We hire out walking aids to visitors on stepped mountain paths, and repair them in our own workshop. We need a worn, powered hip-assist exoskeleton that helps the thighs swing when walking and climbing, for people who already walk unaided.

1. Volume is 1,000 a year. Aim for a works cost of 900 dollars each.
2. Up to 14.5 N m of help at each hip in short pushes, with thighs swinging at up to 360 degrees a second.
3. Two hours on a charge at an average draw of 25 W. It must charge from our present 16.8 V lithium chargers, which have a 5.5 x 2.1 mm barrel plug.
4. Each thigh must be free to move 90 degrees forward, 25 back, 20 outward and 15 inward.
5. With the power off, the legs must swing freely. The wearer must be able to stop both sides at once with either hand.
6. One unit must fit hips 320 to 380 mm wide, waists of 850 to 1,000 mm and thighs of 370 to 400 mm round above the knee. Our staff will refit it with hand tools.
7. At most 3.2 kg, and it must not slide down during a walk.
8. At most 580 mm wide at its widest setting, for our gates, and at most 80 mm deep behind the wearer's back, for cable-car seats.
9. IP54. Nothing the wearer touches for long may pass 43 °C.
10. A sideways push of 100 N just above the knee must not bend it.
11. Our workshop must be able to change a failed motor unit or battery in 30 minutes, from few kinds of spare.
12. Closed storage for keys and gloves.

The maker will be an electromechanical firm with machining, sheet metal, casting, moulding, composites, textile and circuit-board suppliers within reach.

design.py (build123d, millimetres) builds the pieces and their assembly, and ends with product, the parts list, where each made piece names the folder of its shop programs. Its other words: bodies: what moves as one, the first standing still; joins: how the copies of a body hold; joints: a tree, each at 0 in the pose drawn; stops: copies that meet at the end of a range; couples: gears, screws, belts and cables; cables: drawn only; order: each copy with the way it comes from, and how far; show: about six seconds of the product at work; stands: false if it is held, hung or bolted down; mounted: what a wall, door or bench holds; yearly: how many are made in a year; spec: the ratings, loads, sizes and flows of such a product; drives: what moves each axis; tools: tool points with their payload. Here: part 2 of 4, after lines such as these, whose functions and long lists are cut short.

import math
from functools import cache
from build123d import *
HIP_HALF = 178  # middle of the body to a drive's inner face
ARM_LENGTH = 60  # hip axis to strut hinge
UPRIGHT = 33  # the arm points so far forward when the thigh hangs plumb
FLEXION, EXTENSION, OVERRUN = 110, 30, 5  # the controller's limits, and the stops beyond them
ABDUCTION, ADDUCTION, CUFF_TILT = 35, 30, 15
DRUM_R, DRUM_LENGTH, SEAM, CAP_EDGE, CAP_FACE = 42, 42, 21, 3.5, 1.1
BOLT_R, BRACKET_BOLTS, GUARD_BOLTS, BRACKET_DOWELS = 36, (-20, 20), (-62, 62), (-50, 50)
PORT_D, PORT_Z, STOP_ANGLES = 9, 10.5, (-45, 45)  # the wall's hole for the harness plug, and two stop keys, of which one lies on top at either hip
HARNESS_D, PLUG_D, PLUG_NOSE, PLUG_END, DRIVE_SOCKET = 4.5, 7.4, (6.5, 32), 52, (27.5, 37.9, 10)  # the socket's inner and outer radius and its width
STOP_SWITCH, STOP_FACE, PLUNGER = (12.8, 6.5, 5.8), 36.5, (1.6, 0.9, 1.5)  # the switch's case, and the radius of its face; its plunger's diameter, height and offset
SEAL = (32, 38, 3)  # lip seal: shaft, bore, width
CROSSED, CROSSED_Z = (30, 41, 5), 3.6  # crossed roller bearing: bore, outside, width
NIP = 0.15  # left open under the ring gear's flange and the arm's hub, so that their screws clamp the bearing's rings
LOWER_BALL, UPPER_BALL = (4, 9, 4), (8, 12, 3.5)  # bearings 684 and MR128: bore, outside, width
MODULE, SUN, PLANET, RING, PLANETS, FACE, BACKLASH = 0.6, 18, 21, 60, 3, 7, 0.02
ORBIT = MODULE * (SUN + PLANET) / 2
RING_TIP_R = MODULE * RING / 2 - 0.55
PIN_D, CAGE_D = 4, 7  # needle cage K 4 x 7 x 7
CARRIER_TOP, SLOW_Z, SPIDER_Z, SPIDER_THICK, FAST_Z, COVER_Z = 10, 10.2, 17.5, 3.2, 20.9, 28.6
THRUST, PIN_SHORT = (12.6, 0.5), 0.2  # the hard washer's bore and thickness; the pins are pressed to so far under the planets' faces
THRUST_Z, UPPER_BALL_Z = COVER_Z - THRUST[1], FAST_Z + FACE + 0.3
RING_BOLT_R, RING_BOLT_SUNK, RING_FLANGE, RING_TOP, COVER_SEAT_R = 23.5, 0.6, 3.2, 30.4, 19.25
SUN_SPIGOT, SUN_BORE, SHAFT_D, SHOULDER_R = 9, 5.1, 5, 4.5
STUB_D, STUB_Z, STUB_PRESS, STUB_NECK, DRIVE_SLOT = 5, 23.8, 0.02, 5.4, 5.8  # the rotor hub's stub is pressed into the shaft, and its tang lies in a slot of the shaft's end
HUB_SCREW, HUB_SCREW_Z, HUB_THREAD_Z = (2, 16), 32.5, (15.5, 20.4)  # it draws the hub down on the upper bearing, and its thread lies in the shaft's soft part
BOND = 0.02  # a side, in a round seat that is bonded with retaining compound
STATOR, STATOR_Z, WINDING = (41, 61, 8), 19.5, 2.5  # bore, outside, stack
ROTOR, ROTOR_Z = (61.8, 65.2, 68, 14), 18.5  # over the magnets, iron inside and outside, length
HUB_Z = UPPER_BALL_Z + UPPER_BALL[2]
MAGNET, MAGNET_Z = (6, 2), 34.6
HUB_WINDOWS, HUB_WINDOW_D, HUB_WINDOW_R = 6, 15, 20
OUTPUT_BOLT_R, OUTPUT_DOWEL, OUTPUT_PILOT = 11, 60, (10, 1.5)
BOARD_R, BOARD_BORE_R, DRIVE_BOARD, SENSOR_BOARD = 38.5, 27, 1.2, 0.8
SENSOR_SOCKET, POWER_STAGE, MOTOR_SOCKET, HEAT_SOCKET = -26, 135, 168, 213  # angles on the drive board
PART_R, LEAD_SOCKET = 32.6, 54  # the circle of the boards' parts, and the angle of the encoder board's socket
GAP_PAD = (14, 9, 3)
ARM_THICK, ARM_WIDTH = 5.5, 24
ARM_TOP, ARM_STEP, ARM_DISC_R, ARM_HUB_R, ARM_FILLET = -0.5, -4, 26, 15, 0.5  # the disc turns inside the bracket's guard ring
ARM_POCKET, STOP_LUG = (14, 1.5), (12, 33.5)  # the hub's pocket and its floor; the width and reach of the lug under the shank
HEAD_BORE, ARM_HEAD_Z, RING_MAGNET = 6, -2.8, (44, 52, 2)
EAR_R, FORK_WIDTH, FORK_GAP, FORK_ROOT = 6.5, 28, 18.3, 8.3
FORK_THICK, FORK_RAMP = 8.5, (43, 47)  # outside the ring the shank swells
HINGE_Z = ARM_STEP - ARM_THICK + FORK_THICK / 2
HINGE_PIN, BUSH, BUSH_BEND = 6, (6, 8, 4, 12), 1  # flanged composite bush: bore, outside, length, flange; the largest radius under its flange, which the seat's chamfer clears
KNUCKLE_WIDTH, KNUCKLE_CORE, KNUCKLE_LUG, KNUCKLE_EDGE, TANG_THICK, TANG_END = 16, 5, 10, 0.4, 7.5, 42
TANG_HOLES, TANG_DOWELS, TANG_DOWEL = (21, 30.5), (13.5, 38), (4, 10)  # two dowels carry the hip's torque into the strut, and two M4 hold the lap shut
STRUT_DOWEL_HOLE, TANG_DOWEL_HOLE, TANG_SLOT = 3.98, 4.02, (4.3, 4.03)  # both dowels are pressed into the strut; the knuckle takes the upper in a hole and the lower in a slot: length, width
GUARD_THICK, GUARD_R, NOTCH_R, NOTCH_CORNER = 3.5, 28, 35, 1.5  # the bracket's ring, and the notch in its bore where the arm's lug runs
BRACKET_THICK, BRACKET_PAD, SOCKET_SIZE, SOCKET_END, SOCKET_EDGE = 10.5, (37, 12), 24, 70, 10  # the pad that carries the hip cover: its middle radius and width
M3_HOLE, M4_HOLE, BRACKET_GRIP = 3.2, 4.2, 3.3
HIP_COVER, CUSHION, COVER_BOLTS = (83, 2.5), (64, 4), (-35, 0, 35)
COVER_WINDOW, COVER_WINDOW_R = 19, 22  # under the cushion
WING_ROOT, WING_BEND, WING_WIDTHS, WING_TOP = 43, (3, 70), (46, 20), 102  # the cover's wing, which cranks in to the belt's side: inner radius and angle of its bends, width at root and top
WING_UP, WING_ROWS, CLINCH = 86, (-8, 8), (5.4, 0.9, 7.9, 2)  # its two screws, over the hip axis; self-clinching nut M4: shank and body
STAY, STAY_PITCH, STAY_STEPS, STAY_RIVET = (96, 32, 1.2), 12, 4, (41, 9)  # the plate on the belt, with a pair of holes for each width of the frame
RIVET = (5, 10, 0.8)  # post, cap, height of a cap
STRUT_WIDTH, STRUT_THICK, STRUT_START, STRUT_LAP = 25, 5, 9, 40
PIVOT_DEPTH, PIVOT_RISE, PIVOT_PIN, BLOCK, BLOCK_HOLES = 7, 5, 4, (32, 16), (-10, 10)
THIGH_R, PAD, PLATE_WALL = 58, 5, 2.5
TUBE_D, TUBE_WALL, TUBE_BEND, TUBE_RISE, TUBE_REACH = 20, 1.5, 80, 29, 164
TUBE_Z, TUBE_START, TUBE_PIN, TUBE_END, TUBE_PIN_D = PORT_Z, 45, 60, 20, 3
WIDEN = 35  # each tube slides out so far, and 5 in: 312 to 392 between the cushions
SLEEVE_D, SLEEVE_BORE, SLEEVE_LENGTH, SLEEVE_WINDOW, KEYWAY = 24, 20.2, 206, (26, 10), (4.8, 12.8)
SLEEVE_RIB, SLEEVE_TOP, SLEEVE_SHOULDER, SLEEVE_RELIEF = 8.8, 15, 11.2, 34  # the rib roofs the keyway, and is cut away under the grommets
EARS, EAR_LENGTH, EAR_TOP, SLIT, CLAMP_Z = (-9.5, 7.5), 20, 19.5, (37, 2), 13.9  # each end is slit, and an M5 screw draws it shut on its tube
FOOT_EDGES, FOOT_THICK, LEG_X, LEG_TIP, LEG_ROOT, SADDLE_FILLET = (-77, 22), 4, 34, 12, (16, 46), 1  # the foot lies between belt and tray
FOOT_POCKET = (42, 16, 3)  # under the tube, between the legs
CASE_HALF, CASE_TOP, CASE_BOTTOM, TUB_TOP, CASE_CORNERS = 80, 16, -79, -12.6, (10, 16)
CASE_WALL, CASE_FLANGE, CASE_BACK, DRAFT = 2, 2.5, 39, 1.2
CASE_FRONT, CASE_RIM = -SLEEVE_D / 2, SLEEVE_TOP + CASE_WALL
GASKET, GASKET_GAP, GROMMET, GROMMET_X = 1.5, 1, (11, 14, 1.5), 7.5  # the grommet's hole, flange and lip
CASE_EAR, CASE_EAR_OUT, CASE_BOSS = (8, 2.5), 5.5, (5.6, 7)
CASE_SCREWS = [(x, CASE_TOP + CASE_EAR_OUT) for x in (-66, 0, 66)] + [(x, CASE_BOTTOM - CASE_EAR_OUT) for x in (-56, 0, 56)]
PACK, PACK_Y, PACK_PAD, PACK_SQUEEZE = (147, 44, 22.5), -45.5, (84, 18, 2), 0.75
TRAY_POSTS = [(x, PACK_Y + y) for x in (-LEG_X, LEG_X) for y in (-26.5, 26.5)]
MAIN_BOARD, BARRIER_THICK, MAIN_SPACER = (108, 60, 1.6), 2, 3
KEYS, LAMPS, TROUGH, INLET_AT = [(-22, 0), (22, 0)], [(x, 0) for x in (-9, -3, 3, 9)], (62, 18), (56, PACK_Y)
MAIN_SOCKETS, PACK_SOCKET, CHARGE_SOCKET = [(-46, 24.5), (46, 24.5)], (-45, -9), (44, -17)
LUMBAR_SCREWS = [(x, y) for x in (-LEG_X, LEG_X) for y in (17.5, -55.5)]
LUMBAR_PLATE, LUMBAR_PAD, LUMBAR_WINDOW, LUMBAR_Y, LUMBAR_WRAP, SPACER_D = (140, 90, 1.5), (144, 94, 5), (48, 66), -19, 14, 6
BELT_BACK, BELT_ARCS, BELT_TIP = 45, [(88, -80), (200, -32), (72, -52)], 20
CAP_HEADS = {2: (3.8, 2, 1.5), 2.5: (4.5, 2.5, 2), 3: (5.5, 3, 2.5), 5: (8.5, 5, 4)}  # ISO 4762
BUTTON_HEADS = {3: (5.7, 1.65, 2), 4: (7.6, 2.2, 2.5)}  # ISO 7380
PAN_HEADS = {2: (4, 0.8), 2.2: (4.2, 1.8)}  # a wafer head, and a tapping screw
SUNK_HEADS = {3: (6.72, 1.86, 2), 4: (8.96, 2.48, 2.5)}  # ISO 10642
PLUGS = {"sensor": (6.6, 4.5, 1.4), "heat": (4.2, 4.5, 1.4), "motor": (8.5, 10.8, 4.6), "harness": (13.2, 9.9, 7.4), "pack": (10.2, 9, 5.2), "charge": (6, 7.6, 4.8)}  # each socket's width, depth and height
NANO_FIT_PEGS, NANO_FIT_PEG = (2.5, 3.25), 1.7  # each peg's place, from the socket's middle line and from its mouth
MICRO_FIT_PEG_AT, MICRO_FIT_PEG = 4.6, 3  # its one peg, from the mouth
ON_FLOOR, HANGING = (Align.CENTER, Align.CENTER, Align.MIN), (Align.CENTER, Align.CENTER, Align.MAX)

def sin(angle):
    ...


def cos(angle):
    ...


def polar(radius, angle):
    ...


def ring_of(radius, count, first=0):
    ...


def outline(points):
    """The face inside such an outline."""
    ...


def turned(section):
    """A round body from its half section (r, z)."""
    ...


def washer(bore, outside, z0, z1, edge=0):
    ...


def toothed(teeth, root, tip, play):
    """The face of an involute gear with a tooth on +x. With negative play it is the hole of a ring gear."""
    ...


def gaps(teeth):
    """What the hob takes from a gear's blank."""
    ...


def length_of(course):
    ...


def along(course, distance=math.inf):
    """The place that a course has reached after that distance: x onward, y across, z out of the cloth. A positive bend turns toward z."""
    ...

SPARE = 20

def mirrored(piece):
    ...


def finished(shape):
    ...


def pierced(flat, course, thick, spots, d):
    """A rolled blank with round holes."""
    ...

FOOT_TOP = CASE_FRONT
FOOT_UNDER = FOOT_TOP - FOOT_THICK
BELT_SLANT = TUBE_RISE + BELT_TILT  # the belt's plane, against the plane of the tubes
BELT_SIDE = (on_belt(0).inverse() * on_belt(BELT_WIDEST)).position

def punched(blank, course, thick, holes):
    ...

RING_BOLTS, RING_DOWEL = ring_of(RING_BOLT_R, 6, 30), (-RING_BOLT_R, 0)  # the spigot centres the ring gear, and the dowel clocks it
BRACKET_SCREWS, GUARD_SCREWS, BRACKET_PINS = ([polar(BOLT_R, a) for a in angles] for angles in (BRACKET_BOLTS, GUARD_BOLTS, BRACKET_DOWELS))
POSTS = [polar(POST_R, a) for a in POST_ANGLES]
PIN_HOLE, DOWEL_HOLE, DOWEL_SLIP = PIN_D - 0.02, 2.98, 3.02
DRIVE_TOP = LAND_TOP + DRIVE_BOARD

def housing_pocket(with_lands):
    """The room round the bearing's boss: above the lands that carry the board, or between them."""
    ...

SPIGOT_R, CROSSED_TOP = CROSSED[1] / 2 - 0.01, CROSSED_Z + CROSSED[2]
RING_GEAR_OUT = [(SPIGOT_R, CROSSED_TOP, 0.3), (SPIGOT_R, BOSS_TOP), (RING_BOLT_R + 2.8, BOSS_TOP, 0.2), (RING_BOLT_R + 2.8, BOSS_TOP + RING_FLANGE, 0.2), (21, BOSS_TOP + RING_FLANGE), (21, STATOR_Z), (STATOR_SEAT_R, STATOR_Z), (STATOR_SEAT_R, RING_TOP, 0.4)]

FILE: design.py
RING_GEAR_IN = [(19, CROSSED_TOP), (19, CARRIER_TOP), (RING_TIP_R, CARRIER_TOP), (RING_TIP_R, THRUST_Z), (COVER_SEAT_R, THRUST_Z), (COVER_SEAT_R, RING_TOP, 0.3)]


def ring_teeth():
    return toothed(RING, RING_TIP_R - 0.1, MODULE * (RING / 2 + 1.25), -BACKLASH)


@cache
def make_ring_gear():
    blank, scallops = turned(RING_GEAR_OUT + RING_GEAR_IN[::-1]), housing_pocket(False)
    with BuildPart() as ring:
        add(blank)
        extrude(ring_teeth(), amount=RING_TOP, mode=Mode.SUBTRACT)
        extrude(scallops, amount=RING_TOP, dir=(0, 0, 1), mode=Mode.SUBTRACT)  # the flange has the outline of the housing's boss
        for d, spots in ((3, RING_BOLTS), (DOWEL_SLIP, [RING_DOWEL])):  # M3, and the dowel
            with Locations(*spots):
                Cylinder(d / 2, RING_TOP, align=ON_FLOOR, mode=Mode.SUBTRACT)
    return ring.part


PLANET_PINS, OUTPUT_BOLTS = ring_of(ORBIT, PLANETS), ring_of(OUTPUT_BOLT_R, 6, 30)
LOWER_BALL_Z = CARRIER_TOP - LOWER_BALL[2]
RACE_SEAT_R, UPPER_SEAT_R = (ball[1] / 2 + BOND / 2 for ball in (LOWER_BALL, UPPER_BALL))
CARRIER_Z = CROSSED_Z + NIP
CARRIER_OUT = [(CROSSED[0] / 2 - 0.005, CARRIER_Z, 0.4), (CROSSED[0] / 2 - 0.005, CROSSED_TOP), (16.6, CROSSED_TOP), (16.6, CARRIER_TOP, 0.3)]
CARRIER_IN = [(OUTPUT_PILOT[0] / 2, CARRIER_Z, 0.3), (OUTPUT_PILOT[0] / 2, CROSSED_Z + OUTPUT_PILOT[1] + 0.3), (3.9, CROSSED_Z + OUTPUT_PILOT[1] + 0.3), (3.9, LOWER_BALL_Z), (RACE_SEAT_R, LOWER_BALL_Z), (RACE_SEAT_R, CARRIER_TOP, 0.3)]


@cache
def make_output_carrier():
    blank = turned(CARRIER_OUT + CARRIER_IN[::-1])
    with BuildPart() as carrier:
        add(blank)
        for d, spots in ((PIN_HOLE, PLANET_PINS), (3, OUTPUT_BOLTS), (DOWEL_HOLE, [polar(OUTPUT_BOLT_R, OUTPUT_DOWEL)])):
            with Locations(*spots):
                Cylinder(d / 2, CARRIER_TOP, align=ON_FLOOR, mode=Mode.SUBTRACT)
    return carrier.part


SPIDER_TOP = SPIDER_Z + SPIDER_THICK
SPIDER_OUT = [(16, SPIDER_Z, 0.2), (16, SPIDER_TOP, 0.2)]
SPIDER_IN = [(SUN_SPIGOT / 2 - 0.015, SPIDER_Z, 0.3), (SUN_SPIGOT / 2 - 0.015, SPIDER_TOP)]
SPIDER_POCKETS, SPIDER_POCKET = ring_of(10.8, PLANETS, 180 / PLANETS), (8, 2.4)  # between the planets, and blind, since the slow planets run on its underside


@cache
def make_first_carrier():
    blank = turned(SPIDER_OUT + SPIDER_IN[::-1])
    with BuildPart() as carrier:
        add(blank)
        with Locations(*PLANET_PINS):
            Cylinder(PIN_HOLE / 2, SPIDER_TOP, align=ON_FLOOR, mode=Mode.SUBTRACT)
        with Locations(*[(x, y, SPIDER_TOP) for x, y in SPIDER_POCKETS]):
            Cylinder(SPIDER_POCKET[0] / 2, SPIDER_POCKET[1], align=HANGING, mode=Mode.SUBTRACT)
    return carrier.part


SUN_R, PLANET_R = MODULE * (SUN / 2 + 1), MODULE * (PLANET / 2 + 1)
PLANET_OUT, PLANET_IN = [(PLANET_R, 0, 0.2), (PLANET_R, FACE, 0.2)], [(CAGE_D / 2 + 0.005, 0, 0.3), (CAGE_D / 2 + 0.005, FACE, 0.3)]
SUN_OUT = [(SUN_R, SLOW_Z, 0.2), (SUN_R, SPIDER_Z), (SUN_SPIGOT / 2, SPIDER_Z), (SUN_SPIGOT / 2, SPIDER_TOP, 0.3)]  # its spigot has a straight knurl, which bites into the carrier
SUN_IN = [(SUN_BORE / 2, SLOW_Z, 0.3), (SUN_BORE / 2, SPIDER_TOP, 0.3)]
JOURNAL_R, UPPER_JOURNAL_R = (ball[0] / 2 - 0.002 for ball in (LOWER_BALL, UPPER_BALL))  # the hub's screw clamps the upper bearing to its shoulder; the lower one floats
ROTOR_TOP, WEB_Z, HUB_WEB = ROTOR_Z + ROTOR[3], HUB_Z + 1.8, 1.2
RIM_Z, SHAFT_TOP, SLOT_Z, STUB_FLOOR = ROTOR_TOP - 2, WEB_Z - 0.2, HUB_Z - 0.2, STUB_Z - 0.4
SHAFT_OUT = [(JOURNAL_R, LOWER_BALL_Z, 0.3), (JOURNAL_R, CARRIER_TOP + 0.3), (SHAFT_D / 2, CARRIER_TOP + 0.3), (SHAFT_D / 2, FAST_Z, -0.5), (SUN_R, FAST_Z, 0.2), (SUN_R, FAST_Z + FACE, 0.2),
             (SHOULDER_R, FAST_Z + FACE), (SHOULDER_R, UPPER_BALL_Z), (UPPER_JOURNAL_R, UPPER_BALL_Z), (UPPER_JOURNAL_R, SHAFT_TOP, 0.3)]
SHAFT_IN = [(0, HUB_THREAD_Z[0]), (HUB_SCREW[0] / 2, HUB_THREAD_Z[0]), (HUB_SCREW[0] / 2, HUB_THREAD_Z[1]), (HUB_SCREW[0] / 2 + 0.1, HUB_THREAD_Z[1]), (HUB_SCREW[0] / 2 + 0.1, STUB_FLOOR),
            (STUB_D / 2, STUB_FLOOR), (STUB_D / 2, RIM_Z - 0.5), (STUB_NECK / 2 + 0.1, RIM_Z - 0.2), (STUB_NECK / 2 + 0.1, SHAFT_TOP)]


def geared(section, teeth, z0, z1):
    blank = turned(section)
    with BuildPart() as gear:
        add(blank)
        extrude(Pos(0, 0, z0) * gaps(teeth), amount=z1 - z0, dir=(0, 0, 1), mode=Mode.SUBTRACT)
    return gear.part


@cache
def make_planet():
    return geared(PLANET_OUT + PLANET_IN[::-1], PLANET, 0, FACE)


@cache
def make_second_sun():
    return geared(SUN_OUT + SUN_IN[::-1], SUN, SLOW_Z, SPIDER_Z)


@cache
def make_rotor_shaft():
    blank = geared([(0, SHAFT_OUT[0][1]), *SHAFT_OUT, *SHAFT_IN[::-1]], SUN, FAST_Z, FAST_Z + FACE)
    with BuildPart() as shaft:
        add(blank)
        with Locations((0, 0, SLOT_Z)):
            Box(2 * SUN_R, DRIVE_SLOT, SHAFT_TOP - SLOT_Z, align=ON_FLOOR, mode=Mode.SUBTRACT)
    return shaft.part


GEAR_COVER_OUT = [(COVER_SEAT_R - BOND, COVER_Z, 0.3), (COVER_SEAT_R - BOND, RING_TOP, 0.2), (7.5, RING_TOP), (7.5, HUB_Z + 0.8, 0.3)]
GEAR_COVER_IN = [(UPPER_SEAT_R, COVER_Z, 0.3), (UPPER_SEAT_R, HUB_Z), (5.4, HUB_Z), (5.4, HUB_Z + 0.8)]


@cache
def make_gear_cover():
    return turned(GEAR_COVER_OUT + GEAR_COVER_IN[::-1])


@cache
def make_thrust_washer():
    """The fast planets, their cages and pins run up against it."""
    return washer(THRUST[0], 2 * COVER_SEAT_R - 0.4, 0, THRUST[1])


STUB_R, DRIVE_TANG, HUB_HEAD_BORE = (STUB_D + STUB_PRESS) / 2, DRIVE_SLOT - 0.03, CAP_HEADS[HUB_SCREW[0]][0] + 0.2
ROTOR_HUB_OUT = [(ROTOR[1] / 2 - BOND, RIM_Z, 0.3), (ROTOR[1] / 2 - BOND, ROTOR_TOP), (ROTOR[2] / 2, ROTOR_TOP), (ROTOR[2] / 2, WEB_Z + HUB_WEB, 0.8), (4.5, WEB_Z + HUB_WEB), (4.5, MAGNET_Z + MAGNET[1], 0.3)]
ROTOR_HUB_UNDER = [(STUB_R, STUB_Z, 0.3), (STUB_R, RIM_Z), (STUB_NECK / 2, RIM_Z), (STUB_NECK / 2, HUB_Z), (SHOULDER_R, HUB_Z), (SHOULDER_R, WEB_Z), (ROTOR[1] / 2 - 1.2, WEB_Z), (ROTOR[1] / 2 - 1.2, RIM_Z)]
ROTOR_HUB_IN = [(HUB_SCREW[0] / 2 + 0.1, STUB_Z), (HUB_SCREW[0] / 2 + 0.1, HUB_SCREW_Z), (HUB_HEAD_BORE / 2, HUB_SCREW_Z), (HUB_HEAD_BORE / 2, MAGNET_Z), (MAGNET[0] / 2 + 0.025, MAGNET_Z), (MAGNET[0] / 2 + 0.025, MAGNET_Z + MAGNET[1], 0.3)]


@cache
def make_rotor_hub():
    blank = turned(ROTOR_HUB_UNDER + ROTOR_HUB_OUT + ROTOR_HUB_IN[::-1])
    with BuildPart() as hub:
        add(blank)
        with Locations(*ring_of(HUB_WINDOW_R, HUB_WINDOWS)):
            Cylinder(HUB_WINDOW_D / 2, DRUM_LENGTH, align=ON_FLOOR, mode=Mode.SUBTRACT)
        with Locations(*[(0, side * (DRIVE_TANG / 2 + 1), HUB_Z) for side in (-1, 1)]):  # the tang's flats
            Box(2 * SHOULDER_R, 2, WEB_Z - HUB_Z, align=ON_FLOOR, mode=Mode.SUBTRACT)
    return hub.part


def pegs(place, kind):
    """The holes for a Nano-Fit socket's two pegs."""
    return [tuple((place * Pos(side * NANO_FIT_PEGS[0], PLUGS[kind][1] / 2 - NANO_FIT_PEGS[1])).position)[:2] for side in (-1, 1)]


MOTOR_PLACE = Rot(0, 0, MOTOR_SOCKET) * Pos(PART_R - 1, -PLUGS["motor"][1] / 2)


@cache
def make_drive_board():
    with BuildPart() as board:
        with BuildSketch():
            Circle(BOARD_R)
            Circle(BOARD_BORE_R, mode=Mode.SUBTRACT)
            with Locations(*pegs(MOTOR_PLACE, "motor")):
                Circle(NANO_FIT_PEG / 2, mode=Mode.SUBTRACT)
            with Locations(*POSTS):
                Circle(1.1, mode=Mode.SUBTRACT)
        extrude(amount=DRIVE_BOARD)
    return board.part


@cache
def make_sensor_board():
    with BuildPart() as board:
        with BuildSketch():
            Circle(BOARD_R)
            with Locations(*POSTS):
                Circle(1.1, mode=Mode.SUBTRACT)
        extrude(amount=SENSOR_BOARD)
    return board.part


@cache
def make_gap_pad():
    with BuildPart() as pad:
        with BuildSketch():
            RectangleRounded(GAP_PAD[1], GAP_PAD[0], 1)
        extrude(amount=GAP_PAD[2])
    return pad.part


# ---------------------------------------------------------------- output arm and strut hinge
ARM_BOTTOM, MAGNET_SEAT = ARM_STEP - ARM_THICK, ARM_TOP - RING_MAGNET[2]
MAGNET_SEAT_R = (RING_MAGNET[0] / 2 - 0.05, RING_MAGNET[1] / 2 + 0.6)


def arm_plan():
    """The shank, from its hub to the fork."""
    half, neck = ARM_WIDTH / 2, ARM_LENGTH - 17
    with BuildSketch() as plan:
        Circle(ARM_HUB_R)
        add(outline([(0, -half), (neck, -half, -8), (neck + 8, -FORK_WIDTH / 2, -8), (ARM_LENGTH + EAR_R, -FORK_WIDTH / 2), (ARM_LENGTH + EAR_R, FORK_WIDTH / 2), (neck + 8, FORK_WIDTH / 2, -8), (neck, half, -8), (0, half)]))
        fillet([v for v in plan.vertices() if abs(abs(v.Y) - half) < 0.01 and v.X < ARM_HUB_R], 12)
    return plan.face()


def disc_plan():
    """The disc that carries the ring magnet, and the lug that meets the stops."""
    with BuildSketch() as plan:
        Circle(ARM_DISC_R)
        add(outline([(0, -STOP_LUG[0] / 2), (STOP_LUG[1], -STOP_LUG[0] / 2, -NOTCH_CORNER), (STOP_LUG[1], STOP_LUG[0] / 2, -NOTCH_CORNER), (0, STOP_LUG[0] / 2)]))
        fillet([v for v in plan.vertices() if 0 < v.X < ARM_DISC_R], 2.1)
    return plan.face()


def arm_side():
    """The shank, seen along the hinge pin: (x, z)."""
    with BuildSketch() as side:
        crown = ARM_BOTTOM + FORK_THICK
        add(outline([(-30, ARM_BOTTOM), (ARM_LENGTH, ARM_BOTTOM), (ARM_LENGTH, crown), (FORK_RAMP[1], crown, -4.5), (FORK_RAMP[0], ARM_STEP, -4.5), (-30, ARM_STEP)]))
        with Locations((ARM_LENGTH, HINGE_Z)):
            Circle(EAR_R)
        fillet([v for v in side.vertices() if ARM_LENGTH - EAR_R < v.X < ARM_LENGTH], 4.5)
    return side.face()


BUSH_SEATS = [Rot(turn, 0, 0) * Pos(0, 0, -FORK_GAP / 2) for turn in (90, -90)]  # on the inner face of each ear


@cache
def make_output_arm():
    plan, disc, side, (inner, outer) = arm_plan(), disc_plan(), arm_side(), MAGNET_SEAT_R
    hub = turned([(0, ARM_TOP), (SEAL[0] / 2, ARM_TOP), (SEAL[0] / 2, CROSSED_Z, 0.3), (OUTPUT_PILOT[0] / 2 - 0.01, CROSSED_Z), (OUTPUT_PILOT[0] / 2 - 0.01, CROSSED_Z + OUTPUT_PILOT[1], 0.3), (0, CROSSED_Z + OUTPUT_PILOT[1])])
    groove = turned([(inner, MAGNET_SEAT, -ARM_FILLET), (outer, MAGNET_SEAT, -ARM_FILLET), (outer, 0), (inner, 0)])
    with BuildPart() as arm:
        with BuildSketch(Plane.XZ):
            add(side)
        extrude(amount=30, both=True)
        extrude(plan, amount=20, both=True, mode=Mode.INTERSECT)
        with BuildSketch(Plane.XY.offset(ARM_STEP)):
            add(disc)
        extrude(amount=ARM_TOP - ARM_STEP)
        with BuildPart() as foot:  # a radius where disc and lug stand on the shank
            with Locations((0, 0, ARM_STEP)):
                Cylinder(NOTCH_R, 1, align=HANGING)
            extrude(Pos(0, 0, ARM_STEP) * disc, amount=1, dir=(0, 0, 1))
            fillet(foot.faces().filter_by(Plane.XY).sort_by(Axis.Z)[1].inner_wires().edges(), ARM_FILLET)
            extrude(plan, amount=20, both=True, mode=Mode.INTERSECT)
        add(groove, mode=Mode.SUBTRACT)  # seat of the ring magnet; the whole shank runs on under it
        add(hub)
        with Locations((0, 0, ARM_POCKET[1])):
            Cylinder(ARM_POCKET[0] / 2, 20, align=HANGING, mode=Mode.SUBTRACT)
        with Locations(*[(x, y, ARM_HEAD_Z) for x, y in OUTPUT_BOLTS]):
            Cylinder(HEAD_BORE / 2, 20, align=HANGING, mode=Mode.SUBTRACT)
        for d, spots in ((M3_HOLE, OUTPUT_BOLTS), (DOWEL_SLIP, [polar(OUTPUT_BOLT_R, OUTPUT_DOWEL)])):
            with Locations(*spots):
                Cylinder(d / 2, 20, mode=Mode.SUBTRACT)
        with Locations((ARM_LENGTH - FORK_ROOT + 10, 0, HINGE_Z)):
            Box(20, FORK_GAP, 20, mode=Mode.SUBTRACT)
        with Locations(*[Pos(ARM_LENGTH, 0, HINGE_Z) * seat for seat in BUSH_SEATS]):
            Cylinder(BUSH[1] / 2, EAR_R, align=HANGING, mode=Mode.SUBTRACT)
            Cone(BUSH[1] / 2, BUSH[1] / 2 + BUSH_BEND, BUSH_BEND, align=HANGING, mode=Mode.SUBTRACT)
    return arm.part


def knuckle_side():
    """Seen along the pin: x down the strut, then outward. The arm's faces meet two lugs at the ends of the swing."""
    def stop(angle, side, reach, behind=0):
        off = side * (FORK_THICK / 2 + behind)
        return -reach * cos(angle) + off * sin(angle), reach * sin(angle) + off * cos(angle)

    root, back, lap = math.sqrt(KNUCKLE_CORE**2 - FORK_THICK**2 / 4), -STRUT_THICK / 2 - TANG_THICK, -STRUT_THICK / 2
    outer, inner = stop(ABDUCTION, 1, root), stop(-ADDUCTION, -1, root)
    with BuildSketch() as side:
        add(outline([outer, inner, (*stop(-ADDUCTION, -1, KNUCKLE_LUG), -0.5), (-5.8, back, -0.8), (TANG_END, back, -2), (TANG_END, lap), (STRUT_START - 2.3, lap, -2.1), (STRUT_START - 2.3, 4, -3),
                     (1, 10.5, -5), (*stop(ABDUCTION, 1, KNUCKLE_LUG, 2), -1), (*stop(ABDUCTION, 1, KNUCKLE_LUG), -0.5)]))
        Circle(KNUCKLE_CORE)
        fillet([v for v in side.vertices() if min(math.dist((v.X, v.Y), p) for p in (outer, inner)) < 0.01], 2.1)
    return side.face()


@cache
def make_knuckle():
    side = knuckle_side()
    with BuildPart() as knuckle:
        with BuildSketch(Plane.XZ):
            add(side)
            Circle(HINGE_PIN / 2, mode=Mode.SUBTRACT)
        extrude(amount=KNUCKLE_WIDTH / 2, both=True)
        chamfer([edge for flank in knuckle.faces().filter_by(Plane.XZ) for edge in flank.outer_wire().edges()], KNUCKLE_EDGE)  # it leads in between the bushes
        with Locations(*[Pos(x, 0, -STRUT_THICK / 2 - TANG_THICK) * Rot(180, 0, 0) for x in TANG_HOLES]):
            CounterSinkHole(M4_HOLE / 2, SUNK_HEADS[4][0] / 2, TANG_THICK, 90)
        with BuildSketch(Plane.XY.offset(-STRUT_THICK / 2)):
            with Locations((TANG_DOWELS[0], 0)):
                Circle(TANG_DOWEL_HOLE / 2)
            with Locations((TANG_DOWELS[1], 0)):
                SlotOverall(*TANG_SLOT)  # its length takes up the dowels' distance, and its flanks carry the torque
        extrude(amount=-TANG_THICK, mode=Mode.SUBTRACT)
    return knuckle.part


CLIP = (4, 9, 0.7)  # DIN 6799: groove, outside, thickness
HINGE_PIN_OUT = [(HINGE_PIN / 2 - 0.01, -FORK_WIDTH / 2 - 2, 0.4), (HINGE_PIN / 2 - 0.01, -FORK_WIDTH / 2 - 0.85), (CLIP[0] / 2, -FORK_WIDTH / 2 - 0.85), (CLIP[0] / 2, -FORK_WIDTH / 2 - 0.1),
                 (HINGE_PIN / 2 - 0.01, -FORK_WIDTH / 2 - 0.1), (HINGE_PIN / 2 - 0.01, FORK_WIDTH / 2 + 0.1), (4.75, FORK_WIDTH / 2 + 0.1), (4.75, FORK_WIDTH / 2 + 1.5, 0.4)]


@cache
def make_hinge_pin():
    return turned([(0, HINGE_PIN_OUT[0][1]), *HINGE_PIN_OUT, (0, HINGE_PIN_OUT[-1][1])])


def block_section():
    """(down the strut, out from the pivot). The cuff plate meets a sloping flank at each end of its tilt."""
    flank = lambda x: (x * sin(CUFF_TILT) - PIVOT_RISE) / cos(CUFF_TILT)
    half = [(2.5, flank(2.5)), (BLOCK[0] / 2 - 1, flank(BLOCK[0] / 2 - 1)), (BLOCK[0] / 2, flank(BLOCK[0] / 2) + 1), (BLOCK[0] / 2, PIVOT_DEPTH)]
    return half + [(-x, z) for x, z in half[::-1]]


BLOCK_GRIP, BLOCK_BORES, PIVOT_HOLE = 5.5, (M3_HOLE, 6), PIVOT_PIN - 0.02


@cache
def make_pivot_block():
    with BuildPart() as block:
        with BuildSketch(Plane.XZ):
            add(outline(block_section()))
            Circle(PIVOT_HOLE / 2, mode=Mode.SUBTRACT)
        extrude(amount=BLOCK[1] / 2, both=True)
        with Locations(*[(x, 0, PIVOT_DEPTH - BLOCK_GRIP) for x in BLOCK_HOLES]):
            Cylinder(BLOCK_BORES[0] / 2, 20, mode=Mode.SUBTRACT)
            Cylinder(BLOCK_BORES[1] / 2, 20, align=HANGING, mode=Mode.SUBTRACT)
    return block.part


# ---------------------------------------------------------------- waist frame
ARM_UPRIGHT = 90 + TUBE_RISE + UPRIGHT  # the right arm's angle from the tube

SOCKET_BORE, SOCKET_PASSAGE, SADDLE_R, SOCKET_HEEL = TUBE_D + 0.1, 17, DRUM_R + 0.05, 49  # the passage clears the drive's plug while the bracket goes on its dowels
COVER_SCREWS = [polar(BOLT_R, angle) for angle in COVER_BOLTS]
WING_ANGLE = BELT_SLANT - 90  # it stands square to the belt


def bracket_plan():
    """A closed ring on the drive's inner face. The arm's lug stops against the ends of a notch in its bore, under the shank and out of a finger's reach."""
    def end(angle, side):
        return [Vector(polar(r, angle)) + Vector(polar(STOP_LUG[0] / 2, angle + side * 90)) for r in (ARM_HUB_R, math.sqrt(NOTCH_R**2 - STOP_LUG[0] ** 2 / 4))]

    back, front = end(ARM_UPRIGHT - EXTENSION - OVERRUN, -1), end(ARM_UPRIGHT + FLEXION + OVERRUN, 1)
    with BuildSketch() as notch:
        with BuildLine():
            ThreePointArc(back[1], (-NOTCH_R, 0), front[1])
            Polyline(*back[::-1], *front)
        make_face()
        fillet([v for v in notch.vertices() if math.hypot(v.X, v.Y) > GUARD_R], NOTCH_CORNER)
    with BuildSketch() as plan:
        Circle(DRUM_R)
        add(outline([(BOLT_R, -SOCKET_SIZE / 2), (SOCKET_END, -SOCKET_SIZE / 2), (SOCKET_END, SOCKET_SIZE / 2), (BOLT_R, SOCKET_SIZE / 2)]))
        fillet([v for v in plan.vertices() if abs(abs(v.Y) - SOCKET_SIZE / 2) < 0.01 and v.X < DRUM_R], 5.5)
        Circle(GUARD_R, mode=Mode.SUBTRACT)
        add(notch.sketch, mode=Mode.SUBTRACT)
    return plan.face()


def pad_plan():
    """What stands above the ring and carries the hip cover. At either stop the arm is still 19 or more from its ends at the rim."""
    with BuildSketch() as plan:
        SlotArc(Edge.make_three_point_arc(*[polar(BRACKET_PAD[0], angle) for angle in COVER_BOLTS]), BRACKET_PAD[1])
        add(outline([(BOLT_R, -SOCKET_SIZE * 0.8), (SOCKET_HEEL, -SOCKET_SIZE * 0.8), (SOCKET_HEEL, SOCKET_SIZE * 0.8), (BOLT_R, SOCKET_SIZE * 0.8)]))
    return plan.face()


@cache
def make_right_bracket():
    plan, pad, half = bracket_plan(), pad_plan(), SOCKET_SIZE / 2
    with BuildPart() as bracket:
        extrude(plan, amount=BRACKET_THICK, dir=(0, 0, -1))
        with BuildSketch(Plane.XY.offset(-GUARD_THICK)):
            Circle(SOCKET_END)
            add(pad, mode=Mode.SUBTRACT)
        extrude(amount=-BRACKET_THICK, mode=Mode.SUBTRACT)
        with BuildPart():  # the socket, saddled on the drum
            with BuildSketch(Plane.YZ.offset(BOLT_R)):
                add(outline([(-half, 0), (half, 0), (half, TUBE_Z + half, -SOCKET_EDGE), (-half, TUBE_Z + half, -SOCKET_EDGE)]))
            extrude(amount=SOCKET_END - BOLT_R)
            Cylinder(SADDLE_R, 60, mode=Mode.SUBTRACT)
        with Locations((SOCKET_END, 0, TUBE_Z - half)):
            Box(2 * (SOCKET_END - SOCKET_HEEL), 2 * SOCKET_SIZE, 10, align=HANGING, mode=Mode.SUBTRACT)
        with Locations(Pos(TUBE_START, 0, TUBE_Z) * Rot(0, 90, 0)):
            Cylinder(SOCKET_BORE / 2, 40, align=ON_FLOOR, mode=Mode.SUBTRACT)
            Cylinder(SOCKET_PASSAGE / 2, 12, mode=Mode.SUBTRACT)
        for d, spots in ((M3_HOLE, BRACKET_SCREWS), (DOWEL_SLIP, BRACKET_PINS), (4, COVER_SCREWS)):  # the dowels carry the drive's torque
            with Locations(*spots):
                Cylinder(d / 2, BRACKET_THICK, align=HANGING, mode=Mode.SUBTRACT)
        with Locations(*[Pos(x, y, -GUARD_THICK) * Rot(180, 0, 0) for x, y in GUARD_SCREWS]):
            CounterSinkHole(M3_HOLE / 2, SUNK_HEADS[3][0] / 2, GUARD_THICK, 90)
        with Locations(*[(x, y, -BRACKET_GRIP) for x, y in BRACKET_SCREWS]):
            Cylinder(HEAD_BORE / 2, BRACKET_THICK, align=HANGING, mode=Mode.SUBTRACT)
        with Locations((TUBE_PIN, 0, TUBE_Z)):
            Cylinder(TUBE_PIN_D / 2, SOCKET_SIZE, align=HANGING, mode=Mode.SUBTRACT)
    return bracket.part


@cache
def make_left_bracket():
    return mirrored(make_right_bracket())


COVER_SPARE = HIP_COVER[0] / 2 + 4  # the hip axis on its blank
WING_CRANK = HIP_HALF - BRACKET_THICK - HIP_COVER[1] - BELT_SIDE.X - PAD / 2 - STAY[2]
WING_KNEE = (WING_BEND[0] + HIP_COVER[1] / 2, WING_BEND[1])
WING_SLOPE = (WING_CRANK - 2 * WING_KNEE[0] * (1 - cos(WING_KNEE[1]))) / sin(WING_KNEE[1])
WING_COURSE = [COVER_SPARE + WING_ROOT, (WING_KNEE[0], -WING_KNEE[1]), WING_SLOPE, WING_KNEE, WING_TOP / 2]
WING_SLACK = length_of(WING_COURSE) - along(WING_COURSE).position.X  # what the crank takes of the blank
WING_HOLES = [(COVER_SPARE + WING_SLACK + WING_UP + row, 0) for row in WING_ROWS]
COVER_HOLES = [(COVER_SPARE + x, hand * y) for angle in COVER_BOLTS for x, y in [polar(BOLT_R, angle - WING_ANGLE)] for hand in (1, -1)]  # three serve at each hip
COVER_WINDOWS = [(COVER_SPARE + x, y) for x, y in [(0, 0), *[polar(COVER_WINDOW_R, angle) for angle in range(60, 360, 60)]]]  # none lies at the wing's root
COVER_PIERCING = [(WING_HOLES, CLINCH[0]), (COVER_HOLES, M4_HOLE + 0.2), (COVER_WINDOWS, COVER_WINDOW)]


def hip_cover_blank():
    top, radius, leaves = COVER_SPARE + WING_SLACK + WING_TOP, HIP_COVER[0] / 2, 52
    (x, y), (root, tip) = polar(radius, leaves), WING_WIDTHS
    with BuildSketch() as blank:
        with Locations((COVER_SPARE, 0)):
            Circle(radius)
        half = [(COVER_SPARE + x, y), (WING_COURSE[0] - 4, root / 2, -10), (length_of(WING_COURSE[:4]) + 2, root / 2, -10), (top, tip / 2, -8)]
        add(outline(half + [(u, -v, *rest) for u, v, *rest in half[::-1]]))
    return blank.face()


@cache
def make_hip_cover():
    return punched(hip_cover_blank(), WING_COURSE, HIP_COVER[1], COVER_PIERCING)


@cache
def make_hip_cushion():
    with BuildPart() as cushion:
        Cylinder(CUSHION[0] / 2, CUSHION[1], align=ON_FLOOR)
    return cushion.part


TUBE_HALF = HIP_HALF + TUBE_Z
TUBE_LEGS = (TUBE_REACH - TUBE_BEND - TUBE_START, TUBE_HALF - TUBE_BEND - TUBE_END)
CLAMP_X = (SLEEVE_LENGTH - EAR_LENGTH) / 2
KEY_X = CLAMP_X - WIDEN - 4.5  # a screw's head in the keyway keeps the tube from turning, and meets the clamp's screw at the widest setting
TUBE_KEY = Pos(TUBE_REACH, 0, KEY_X - HIP_HALF) * Rot(0, 0, BELT_SLANT) * Rot(0, 90, 0) * Pos(0, 0, TUBE_D / 2)


@cache
def make_right_tube():
    """In the drive's coordinates."""
    with BuildPart() as tube:
        with BuildLine() as path:
            FilletPolyline((TUBE_START, 0, TUBE_Z), (TUBE_REACH, 0, TUBE_Z), (TUBE_REACH, 0, -HIP_HALF + TUBE_END), radius=TUBE_BEND)
        with BuildSketch(Plane((TUBE_START, 0, TUBE_Z), z_dir=(1, 0, 0))):
            Circle(TUBE_D / 2)
            Circle(TUBE_D / 2 - TUBE_WALL, mode=Mode.SUBTRACT)
        sweep(path=path.line)
        with Locations((TUBE_PIN, 0, TUBE_Z)):
            Cylinder(TUBE_PIN_D / 2, TUBE_D, align=HANGING, mode=Mode.SUBTRACT)
        with Locations(TUBE_KEY):
            Cylinder(1.25, 4 * TUBE_WALL, mode=Mode.SUBTRACT)  # M2.5
    return tube.part


@cache
def make_left_tube():
    return mirrored(make_right_tube())


def sleeve_section():
    """(y, z): a tube with a keyway and clamping ears on top, and a wide foot, which takes the hips' torque to the lumbar plate."""
    with BuildSketch() as section:
        Circle(SLEEVE_D / 2)
        add(outline([(FOOT_EDGES[0], FOOT_UNDER), (FOOT_EDGES[1], FOOT_UNDER), (FOOT_EDGES[1], FOOT_TOP), (FOOT_EDGES[0], FOOT_TOP)]))
        for side in (-1, 1):  # a radius between tube and foot
            centre = (side * math.sqrt(2 * SLEEVE_D * SADDLE_FILLET), FOOT_TOP + SADDLE_FILLET)
            add(outline([(0, FOOT_TOP), (centre[0], FOOT_TOP), centre, (0, 0)]) - Pos(centre) * Face(Wire.make_circle(SADDLE_FILLET)))
        add(outline([(EARS[0], 0), (EARS[1], 0), (EARS[1], EAR_TOP, -1), (EARS[0], EAR_TOP, -1)]))
        Circle(SLEEVE_BORE / 2, mode=Mode.SUBTRACT)
        add(outline([(-KEYWAY[0] / 2, 0), (KEYWAY[0] / 2, 0), (KEYWAY[0] / 2, KEYWAY[1], -0.3), (-KEYWAY[0] / 2, KEYWAY[1], -0.3)]), mode=Mode.SUBTRACT)
    return section.face()


def foot_plan():
    """Two legs, which pass on either side of the spine."""
    (low, high), (inner, outer), near, tip = FOOT_EDGES, LEG_ROOT, SLEEVE_D / 2, LEG_TIP / 2
    half = [(inner, -near, -5), (LEG_X - tip, low), (LEG_X + tip, low), (outer, -near), (outer, near), (LEG_X + tip, high), (LEG_X - tip, high), (LEG_X - 2 * tip, near, -5)]
    return outline(half + [(-x, *rest) for x, *rest in half[::-1]])


def foot_pocket():
    with BuildSketch() as pocket:
        RectangleRounded(*FOOT_POCKET[:2], 4.5)
    return pocket.face()


def crest_plan(with_rib):
    """What stays above the shoulders at one end of the sleeve: the ears, and the rib that leads to them."""
    end, rib, reach = SLEEVE_LENGTH / 2 - EAR_LENGTH, SLEEVE_RIB / 2, SLEEVE_D
    half = [(SLEEVE_RELIEF / 2, rib), (end, rib, -4)] * with_rib + [(end, reach), (end + 2 * EAR_LENGTH, reach)]
    return outline(half + [(x, -y, *rest) for x, y, *rest in half[::-1]])


SLIT_PLACES = [(side * SLEEVE_LENGTH / 2, 0) for side in (1, -1)]
CLAMP_SCREWS = [Pos(side * CLAMP_X, EARS[1], CLAMP_Z) * Rot(-90, 0, 0) for side in (1, -1)]


@cache
def make_sleeve():
    section, plan, crests = sleeve_section(), foot_plan(), [crest_plan(with_rib) for with_rib in (False, True)]
    with BuildPart() as sleeve:
        with BuildSketch(Plane.YZ):
            add(section)
        extrude(amount=SLEEVE_LENGTH / 2, both=True)
        for kept, z0, z1 in (([plan], FOOT_UNDER, FOOT_TOP), *[([crest, Rot(0, 0, 180) * crest], z, EAR_TOP) for crest, z in zip(crests, (SLEEVE_TOP, SLEEVE_SHOULDER))]):
            with BuildSketch(Plane.XY.offset(z0)):
                Rectangle(SLEEVE_LENGTH + 2, SLEEVE_LENGTH)
                add(kept, mode=Mode.SUBTRACT)
            extrude(amount=z1 - z0, mode=Mode.SUBTRACT)
        with BuildSketch():
            SlotOverall(*SLEEVE_WINDOW)  # both harnesses leave here
            with Locations(*SLIT_PLACES):
                SlotOverall(2 * SLIT[0], SLIT[1])
        extrude(amount=SLEEVE_D, mode=Mode.SUBTRACT)
        with BuildSketch(Plane.XY.offset(FOOT_UNDER)):
            add(foot_pocket())
        extrude(amount=FOOT_POCKET[2], mode=Mode.SUBTRACT)
        with Locations(*CLAMP_SCREWS):
            Cylinder(2.65, EARS[1], align=HANGING, mode=Mode.SUBTRACT)
            Cylinder(2.5, SLEEVE_D, align=HANGING, mode=Mode.SUBTRACT)  # M5
        with Locations(*LUMBAR_SCREWS, *TRAY_POSTS):
            Cylinder(1.5, 2 * SLEEVE_D, align=HANGING, mode=Mode.SUBTRACT)  # M3
    return sleeve.part


# ---------------------------------------------------------------- rear housing
SLOPE = sin(DRAFT) / cos(DRAFT)
COVER_Z0, TRAY_FLOOR = CASE_RIM + GASKET_GAP, CASE_FRONT + CASE_WALL
PACK_Z = TRAY_FLOOR + PACK_PAD[2] - PACK_SQUEEZE
BARRIER_Z = PACK_Z + PACK[2] + PACK_PAD[2] - PACK_SQUEEZE
MAIN_Z = BARRIER_Z + BARRIER_THICK + MAIN_SPACER
MAIN_TOP = MAIN_Z + MAIN_BOARD[2]
MAIN_HOLES, GROMMETS = [(x, y - PACK_Y) for x, y in TRAY_POSTS], [(GROMMET_X, 0), (-GROMMET_X, 0)]


def shield(inset, z=0, high=CASE_TOP):
    """The housing's outline, so far inside the tray's rim."""
    top, bottom = (-max(r - inset, 3) for r in CASE_CORNERS)
    x, low = CASE_HALF - inset, CASE_BOTTOM + inset
    return Pos(0, 0, z) * outline([(-x, low, bottom), (x, low, bottom), (x, high - inset, top), (-x, high - inset, top)])


def tub(wall):
    """The outside of the pack's tub, which hangs under the sleeve, or the room so far inside it."""
    floor, rim = CASE_FRONT + wall, CASE_RIM + bool(wall)
    with BuildPart() as body:
        loft([shield(wall + (CASE_RIM - z) * SLOPE, z, TUB_TOP) for z in (floor, rim)], ruled=True)
        fillet(body.edges().group_by(Axis.Z)[0], 3 - wall)
    return body.part


def post(d, z0, z1, slope=SLOPE):
    """A drafted round, d across at its free end z1 and wider toward z0."""
    return turned([(0, z0), (d / 2 + abs(z1 - z0) * slope, z0), (d / 2, z1), (0, z1)])


def rib(length, thick, z0, z1):
    with BuildPart() as wall:
        grow = 2 * abs(z1 - z0) * SLOPE
        loft([Pos(0, 0, z) * outline([(-a / 2, -b / 2), (a / 2, -b / 2), (a / 2, b / 2), (-a / 2, b / 2)]) for z, a, b in ((z0, length + grow, thick + grow), (z1, length, thick))], ruled=True)
    return wall.part


def ears(z):
    """They take the cover's screws outside the gasket, where a driver reaches them from behind."""
    with BuildSketch(Plane.XY.offset(z)) as plan:
        with Locations(*[(x, y - math.copysign(CASE_EAR_OUT / 4, y)) for x, y in CASE_SCREWS]):
            SlotCenterToCenter(CASE_EAR_OUT / 2, CASE_EAR[0], rotation=90)
    return plan.sketch


def tray_ribs():
    """A cradle for the pack, and a stand at each screw, which limits the gasket's squeeze."""
    floor, top = TRAY_FLOOR - 1, PACK_Z + PACK[2] / 2 + 1
    ends = [Pos(side * (PACK[0] / 2 + 1.1), PACK_Y + 2) * rib(1.2, 16, floor, top) for side in (-1, 1)]
    flanks = [Pos(x, PACK_Y + side * (PACK[1] / 2 + 0.8)) * rib(14, 1.2, floor, top) for x in (-52, 52) for side in (-1, 1)]
    return ends + flanks + [Pos(x, y) * post(CASE_BOSS[0] - 0.6, CASE_RIM - 1, COVER_Z0) for x, y in CASE_SCREWS]


def tray_holes():
    pilots = [Pos(x, y) * post(1.7, COVER_Z0 + 1, CASE_RIM - CASE_BOSS[1] + 1.2, SLOPE / 2) for x, y in CASE_SCREWS]
    return pilots + [Pos(*p) * post(M3_HOLE + 0.2, TRAY_FLOOR + 1, CASE_FRONT, 0) for p in TRAY_POSTS] + [Pos(*p) * post(GROMMET[0], CASE_RIM + 1, SLEEVE_TOP, 0) for p in GROMMETS]


def tray_outside():
    body, lugs, bosses = tub(0), ears(CASE_RIM), [Pos(x, y) * post(CASE_BOSS[0], CASE_RIM - 1, CASE_RIM - CASE_BOSS[1]) for x, y in CASE_SCREWS]
    with BuildPart() as outside:
        add(body)
        extrude([shield(-CASE_FLANGE, CASE_RIM), *lugs.faces()], amount=CASE_WALL, dir=(0, 0, -1))  # a shelf, which lies on the sleeve's rib
        add(bosses)
    return outside.part


@cache
def make_tray():
    outside, room, inner, holes = tray_outside(), tub(CASE_WALL), tray_ribs(), tray_holes()
    with BuildPart() as shell:
        add(outside)
        add(room, mode=Mode.SUBTRACT)
        add(inner)
        add(holes, mode=Mode.SUBTRACT)
    return shell.part


KEY_D, PIPE_D, INLET_D, INLET_SEAL = 7, 2, 8, 0.8
KEY_FLOOR = MAIN_TOP + 12  # the keys stand in a trough, under the face that meets a chair's back


def on_main(spots):
    return [(x, PACK_Y + y) for x, y in spots]


def dome(wall):
    """The cover's outside, or the room so far inside it."""
    with BuildPart() as body:
        loft([shield(wall - CASE_FLANGE + (z - COVER_Z0) * 3 * SLOPE, z) for z in (COVER_Z0 - bool(wall), CASE_BACK - wall)], ruled=True)
        fillet(body.edges().group_by(Axis.Z)[-1], 8 - wall)
    return body.part


def trough(wall):
    """The keys' trough, or what it takes of the room."""
    with BuildPart() as body:
        with BuildSketch(Plane((0, PACK_Y, KEY_FLOOR - wall))):
            SlotOverall(*[size + 2 * wall for size in TROUGH])
        extrude(amount=CASE_BACK - KEY_FLOOR + 1, taper=-10)
    return body.part


def cover_rim():
    """It presses the gasket."""
    lugs = ears(COVER_Z0)
    with BuildPart() as rim:
        extrude([shield(-CASE_FLANGE, COVER_Z0), *lugs.faces()], amount=CASE_EAR[1], dir=(0, 0, 1))
        extrude(shield(CASE_WALL - CASE_FLANGE, COVER_Z0), amount=CASE_EAR[1], dir=(0, 0, 1), mode=Mode.SUBTRACT)
    return rim.part


def cover_holes():
    keys = [Pos(*p) * post(d, KEY_FLOOR, KEY_FLOOR - CASE_WALL - 1, 0) for d, spots in ((KEY_D + 0.8, KEYS), (PIPE_D + 0.1, LAMPS)) for p in on_main(spots)]
    return keys + [Pos(*INLET_AT) * post(INLET_D + 0.2, CASE_BACK, CASE_BACK - CASE_WALL - 1, 0)] + [Pos(*p) * post(2.5, COVER_Z0 + CASE_EAR[1], COVER_Z0 - 1, 0) for p in CASE_SCREWS]


def cover_room():
    return dome(CASE_WALL) - trough(CASE_WALL)


@cache
def make_rear_cover():
    solids, hollows = [dome(0), cover_rim()], [cover_room(), trough(0), *cover_holes()]
    with BuildPart() as cover:
        add(solids)
        add(hollows, mode=Mode.SUBTRACT)
    return cover.part


@cache
def make_gasket():
    with BuildPart() as gasket:
        with BuildSketch():
            add(shield(-CASE_FLANGE + 0.1))
            add(shield(1), mode=Mode.SUBTRACT)
        extrude(amount=GASKET)
    return gasket.part


PACK_PINS = [(PACK_SOCKET[0] + 5.5, PACK_SOCKET[1] + y) for y in (-2.5, 2.5)]  # XT30 connector


@cache
def make_barrier():
    """It holds the pack down, and keeps the main board's pins from it."""
    with BuildPart() as plate:
        with BuildSketch():
            RectangleRounded(*MAIN_BOARD[:2], 3)
            with Locations(*MAIN_HOLES):
                Circle(M3_HOLE / 2, mode=Mode.SUBTRACT)
        extrude(amount=BARRIER_THICK)
    return plate.part


@cache
def make_main_board():
    with BuildPart() as board:
        with BuildSketch():
            RectangleRounded(*MAIN_BOARD[:2], 3)
            for d, spots in ((M3_HOLE, MAIN_HOLES), (1.9, PACK_PINS), (MICRO_FIT_PEG, [(x, y + PLUGS["harness"][1] / 2 - MICRO_FIT_PEG_AT) for x, y in MAIN_SOCKETS])):
                with Locations(*spots):
                    Circle(d / 2, mode=Mode.SUBTRACT)
        extrude(amount=MAIN_BOARD[2])
    return board.part


@cache
def make_pack_pad():
    with BuildPart() as pad:
        with BuildSketch():
            RectangleRounded(*PACK_PAD[:2], 3)
        extrude(amount=PACK_PAD[2])
    return pad.part


def lumbar(sizes, depth):
    """A piece that follows the belt's back so far inside it, and bears on either side of the spine: its blank, its course, and where the screws lie."""
    wing = [SPARE / 2, (BELT_ARCS[0][0] - PAD / 2 - depth - sizes[2] / 2, -LUMBAR_WRAP)]
    course = [*wing, 2 * BELT_BACK, *wing[::-1]]
    middle = length_of(course) / 2
    with BuildSketch() as blank:
        with Locations((middle, 0)):
            RectangleRounded(*sizes[:2], 14)
    return blank.face(), course, [(middle + x, y - LUMBAR_Y) for x, y in LUMBAR_SCREWS]


PLATE_FORM, PAD_FORM = lumbar(LUMBAR_PLATE, 0), lumbar(LUMBAR_PAD, LUMBAR_PLATE[2])


def lumbar_window():
    with BuildSketch() as window:
        with Locations((length_of(PLATE_FORM[1]) / 2, 0)):
            RectangleRounded(*LUMBAR_WINDOW, 12)
    return window.face()


@cache
def make_lumbar_plate():
    blank, course, screws = PLATE_FORM
    sheet, middle = pierced(blank, course, LUMBAR_PLATE[2], screws, M3_HOLE + 0.2), length_of(course) / 2
    window = along(course, middle) * Pos(-middle, 0) * lumbar_window()
    with BuildPart() as plate:
        add(sheet)
        extrude(window, amount=LUMBAR_PLATE[2], both=True, mode=Mode.SUBTRACT)
    return plate.part


@cache
def make_lumbar_pad():
    blank, course, screws = PAD_FORM
    return pierced(blank, course, LUMBAR_PAD[2], screws, SPACER_D + 1)


# ---------------------------------------------------------------- bought parts
def screw(d, length, head, key, point=0):
    """head: its profile from the shank up; the face that bears, or a sunk head's top, is z = 0."""
    tip = [(0.2, -length), (d / 2, point - length)] if point else [(d / 2, -length, 0.1 * d)]
    body, top = turned([(0, -length), *tip, *head, (0, head[-1][1])]), head[-1][1]
    with BuildPart() as piece:
        add(body)
        with BuildSketch(Plane.XY.offset(top)):
            if key:
                RegularPolygon(key / 2, 6, major_radius=False)
            else:
                Rectangle(d * 0.9, d * 0.22)
                Rectangle(d * 0.22, d * 0.9)
        extrude(amount=-0.4 * d, mode=Mode.SUBTRACT)
    return piece.part


def cap_screw(d, length):
    across, high, key = CAP_HEADS[d]
    return screw(d, length, [(d / 2, 0), (across / 2, 0), (across / 2, high, 0.1 * d)], key)


def button_screw(d, length):
    across, high, key = BUTTON_HEADS[d]
    return screw(d, length, [(d / 2, 0), (across / 2, 0), (across / 2, high * 0.15), (across * 0.4, high * 0.65), (key * 0.62, high)], key)


def pan_screw(d, length, point=0):
    across, high = PAN_HEADS[d]
    return screw(d, length, [(d / 2, 0), (across / 2, 0), (across / 2, high, -high * 0.55)], 0, point)


def sunk_screw(d, length):
    across, high, key = SUNK_HEADS[d]
    return screw(d, length, [(d / 2, -high), (across / 2, 0)], key)


def rivet(grip):
    """As set: a cap at each end of its post."""
    stem, cap, high = RIVET[0] / 2, RIVET[1] / 2, RIVET[2]
    return turned([(0, -grip - high), (cap, -grip - high, -0.6), (cap, -grip), (stem, -grip), (stem, 0), (cap, 0), (cap, high, -0.6), (0, high)])


def hexagon(flats, high):
    with BuildPart() as bar:
        with BuildSketch():
            RegularPolygon(flats / 2, 6, major_radius=False, rotation=30)
        extrude(amount=high)
    return bar.part


def nut(d, flats, high):
    body = hexagon(flats, high)
    with BuildPart() as piece:
        add(body)
        Cylinder(d / 2, 20, mode=Mode.SUBTRACT)
    return piece.part


def pin(d, length, edge=0.1):
    return turned([(0, 0), (d / 2, 0, edge * d), (d / 2, length, edge * d), (0, length)])


def standoff(d, flats, length, stud):
    body = hexagon(flats, length)
    with BuildPart() as piece:
        add(body)
        Cylinder(d / 2, stud, align=HANGING)
        with Locations((0, 0, length)):
            Cylinder(d / 2, stud, align=HANGING, mode=Mode.SUBTRACT)
    return piece.part


def make_clip():
    with BuildPart() as clip:
        with BuildSketch():
            Circle(CLIP[1] / 2)
            Circle(CLIP[0] / 2, mode=Mode.SUBTRACT)
            Polygon((0, -1.67), (-5, -2.6), (-5, 2.6), (0, 1.67), align=None, mode=Mode.SUBTRACT)
        extrude(amount=CLIP[2])
    return clip.part


def make_bush():
    bore, outside, length, flange = BUSH
    free = outside / 2 + 0.02  # before it is pressed in
    return turned([(bore / 2, 1 - length), (free, 1 - length, 0.25), (free, 0, -BUSH_BEND / 2), (flange / 2, 0), (flange / 2, 1), (bore / 2, 1, -0.9)])


def make_clinch_nut():
    shank, sunk, body, high = CLINCH
    return turned([(2, -sunk), (shank / 2, -sunk), (shank / 2, 0), (body / 2, 0), (body / 2, high), (2, high)])


def make_ring_magnet():
    inner, outer, high = RING_MAGNET[0] / 2, RING_MAGNET[1] / 2, RING_MAGNET[2]
    return turned([(inner, 0, 0.4), (outer, 0, 0.4), (outer, high, 0.4), (inner, high, 0.4)])


def make_o_ring():
    with BuildPart() as ring:
        Torus(79.5 / 2 + 0.5, 0.5)
    return ring.part


def make_lip_seal():
    """As sold: its lip is tight on the hub, and its rim in the bore."""
    shaft, bore, wide = SEAL[0] / 2 - 0.2, SEAL[1] / 2 + 0.1, SEAL[2]
    return turned([(shaft + 0.8, 0), (bore, 0, 0.2), (bore, wide, 0.3), (bore - 0.9, wide), (bore - 0.9, 0.9), (shaft + 1.3, 0.9), (shaft + 0.7, wide - 0.4), (shaft, wide - 0.4), (shaft, wide - 1)])


def make_needle_cage():
    with BuildPart() as cage:
        with BuildSketch():
            Circle(CAGE_D / 2 - 0.3)
            Circle(PIN_D / 2 + 0.3, mode=Mode.SUBTRACT)
        extrude(amount=FACE - 0.2)
        with Locations(*[(x, y, 0.9) for x, y in ring_of((CAGE_D + PIN_D) / 4, 8)]):
            Cylinder((CAGE_D - PIN_D) / 4, FACE - 2, align=ON_FLOOR)
    return cage.part


SLOTS, POLES, YOKE_R, SHOE_R = 24, 28, STATOR[0] / 2 + 2, STATOR[1] / 2 - 1


def make_stator():
    with BuildPart() as stator:
        with BuildSketch():
            Circle(STATOR[1] / 2)
            Circle(STATOR[0] / 2, mode=Mode.SUBTRACT)
            with PolarLocations(0, SLOTS, 180 / SLOTS):
                Polygon((YOKE_R, -1.65), (SHOE_R, -2.55), (SHOE_R, -0.7), (SHOE_R + 2, -0.7), (SHOE_R + 2, 0.7), (SHOE_R, 0.7), (SHOE_R, 2.55), (YOKE_R, 1.65), align=None, mode=Mode.SUBTRACT)
        extrude(amount=STATOR[2])
    return stator.part


def make_winding():
    with BuildPart() as winding:
        for k in range(SLOTS):
            with BuildSketch(Plane((*polar(YOKE_R + 0.3, 360 * k / SLOTS), STATOR[2] / 2), (*polar(1, 90 + 360 * k / SLOTS), 0), (*polar(1, 360 * k / SLOTS), 0))):
                RectangleRounded(5.6, STATOR[2] + 2 * WINDING, 2.4)
                Rectangle(2.8, STATOR[2], mode=Mode.SUBTRACT)
        extrude(amount=SHOE_R - YOKE_R - 1)
        with BuildSketch(Plane.XY.offset(-1.6)):  # the wires that link the coils
            Circle(YOKE_R + 1.5)
            Circle(YOKE_R - 0.2, mode=Mode.SUBTRACT)
        extrude(amount=1.2)
    return winding.part


def make_rotor_ring():
    with BuildPart() as rotor:
        with BuildSketch():
            Circle(ROTOR[2] / 2)
            Circle(ROTOR[1] / 2, mode=Mode.SUBTRACT)
        extrude(amount=ROTOR[3])
        with BuildSketch(Plane.XY.offset(STATOR_Z - ROTOR_Z - 0.5)):
            with PolarLocations(ROTOR[0] / 2 + 1, POLES):
                Rectangle(2, 5.8)
        extrude(amount=STATOR[2] + 1)
    return rotor.part


def socket(kind):
    """It stands on z = 0 and is open toward +y; a rib keys the plug."""
    wide, deep, high = PLUGS[kind]
    with BuildPart() as body:
        Box(wide, deep, high, align=ON_FLOOR)
        with Locations((0, deep * 0.15, high / 2)):
            Box(wide - 1.2, deep * 0.7, high * 0.6, mode=Mode.SUBTRACT)
        with Locations((wide / 2 - 0.9, deep * 0.15, high * 0.7)):
            Box(0.6, deep * 0.7, high * 0.2)
    return body.part


def plug(kind):
    wide, deep, high = PLUGS[kind]
    mate = socket(kind)
    with BuildPart() as body:
        with Locations((0, deep * 0.15, high / 2)):
            Box(wide - 1.2, deep * 0.7, high * 0.6)
        with Locations((0, deep / 2 + 1, high / 2)):
            Box(wide - 0.6, 2, high * 0.9)
        add(mate, mode=Mode.SUBTRACT)
    return body.part


def on_port(sizes):
    """A block on the drive board, in a port's coordinates."""
    inner, outer, wide = sizes
    return Pos(0, 0, inner) * Box(2 * (PORT_Z - DRIVE_TOP), wide, outer - inner, align=ON_FLOOR)


def plug_nose():
    """A flat keys it."""
    with BuildPart() as nose:
        with BuildSketch(Plane.XY.offset(PLUG_NOSE[1])):
            Circle(PLUG_NOSE[0] / 2)
            with Locations((-PLUG_NOSE[0] / 2, 0)):
                Rectangle(1.2, PLUG_NOSE[0], mode=Mode.SUBTRACT)
        extrude(amount=DRIVE_SOCKET[1] - PLUG_NOSE[1])
    return nose.part


def make_drive_socket():
    return finished(on_port(DRIVE_SOCKET) - plug_nose())


def make_drive_plug():
    """Moulded on the harness, and slim enough to be drawn through tray, sleeve and tube."""
    grip, bore = PORT_D / 2 - 0.2, HARNESS_D / 2
    body = turned([(0, DRIVE_SOCKET[1]), (PLUG_D / 2, DRIVE_SOCKET[1], 0.3), (PLUG_D / 2, DRUM_R), (grip, DRUM_R), (grip, PLUG_END - 4), (bore + 0.7, PLUG_END), (0, PLUG_END)])
    return finished(body + plug_nose())


def make_stop_switch():
    """It lies flat on the drive board, and its plunger points to +x."""
    (length, high, thick), (d, proud, offset) = STOP_SWITCH, PLUNGER
    with BuildPart() as switch:
        Box(high, length, thick, align=ON_FLOOR)
        chamfer(switch.edges().filter_by(Axis.Z), 0.4)
        with Locations(Pos(high / 2, offset, thick / 2) * Rot(0, 90, 0)):
            Cylinder(d / 2, proud, align=ON_FLOOR)
    return switch.part
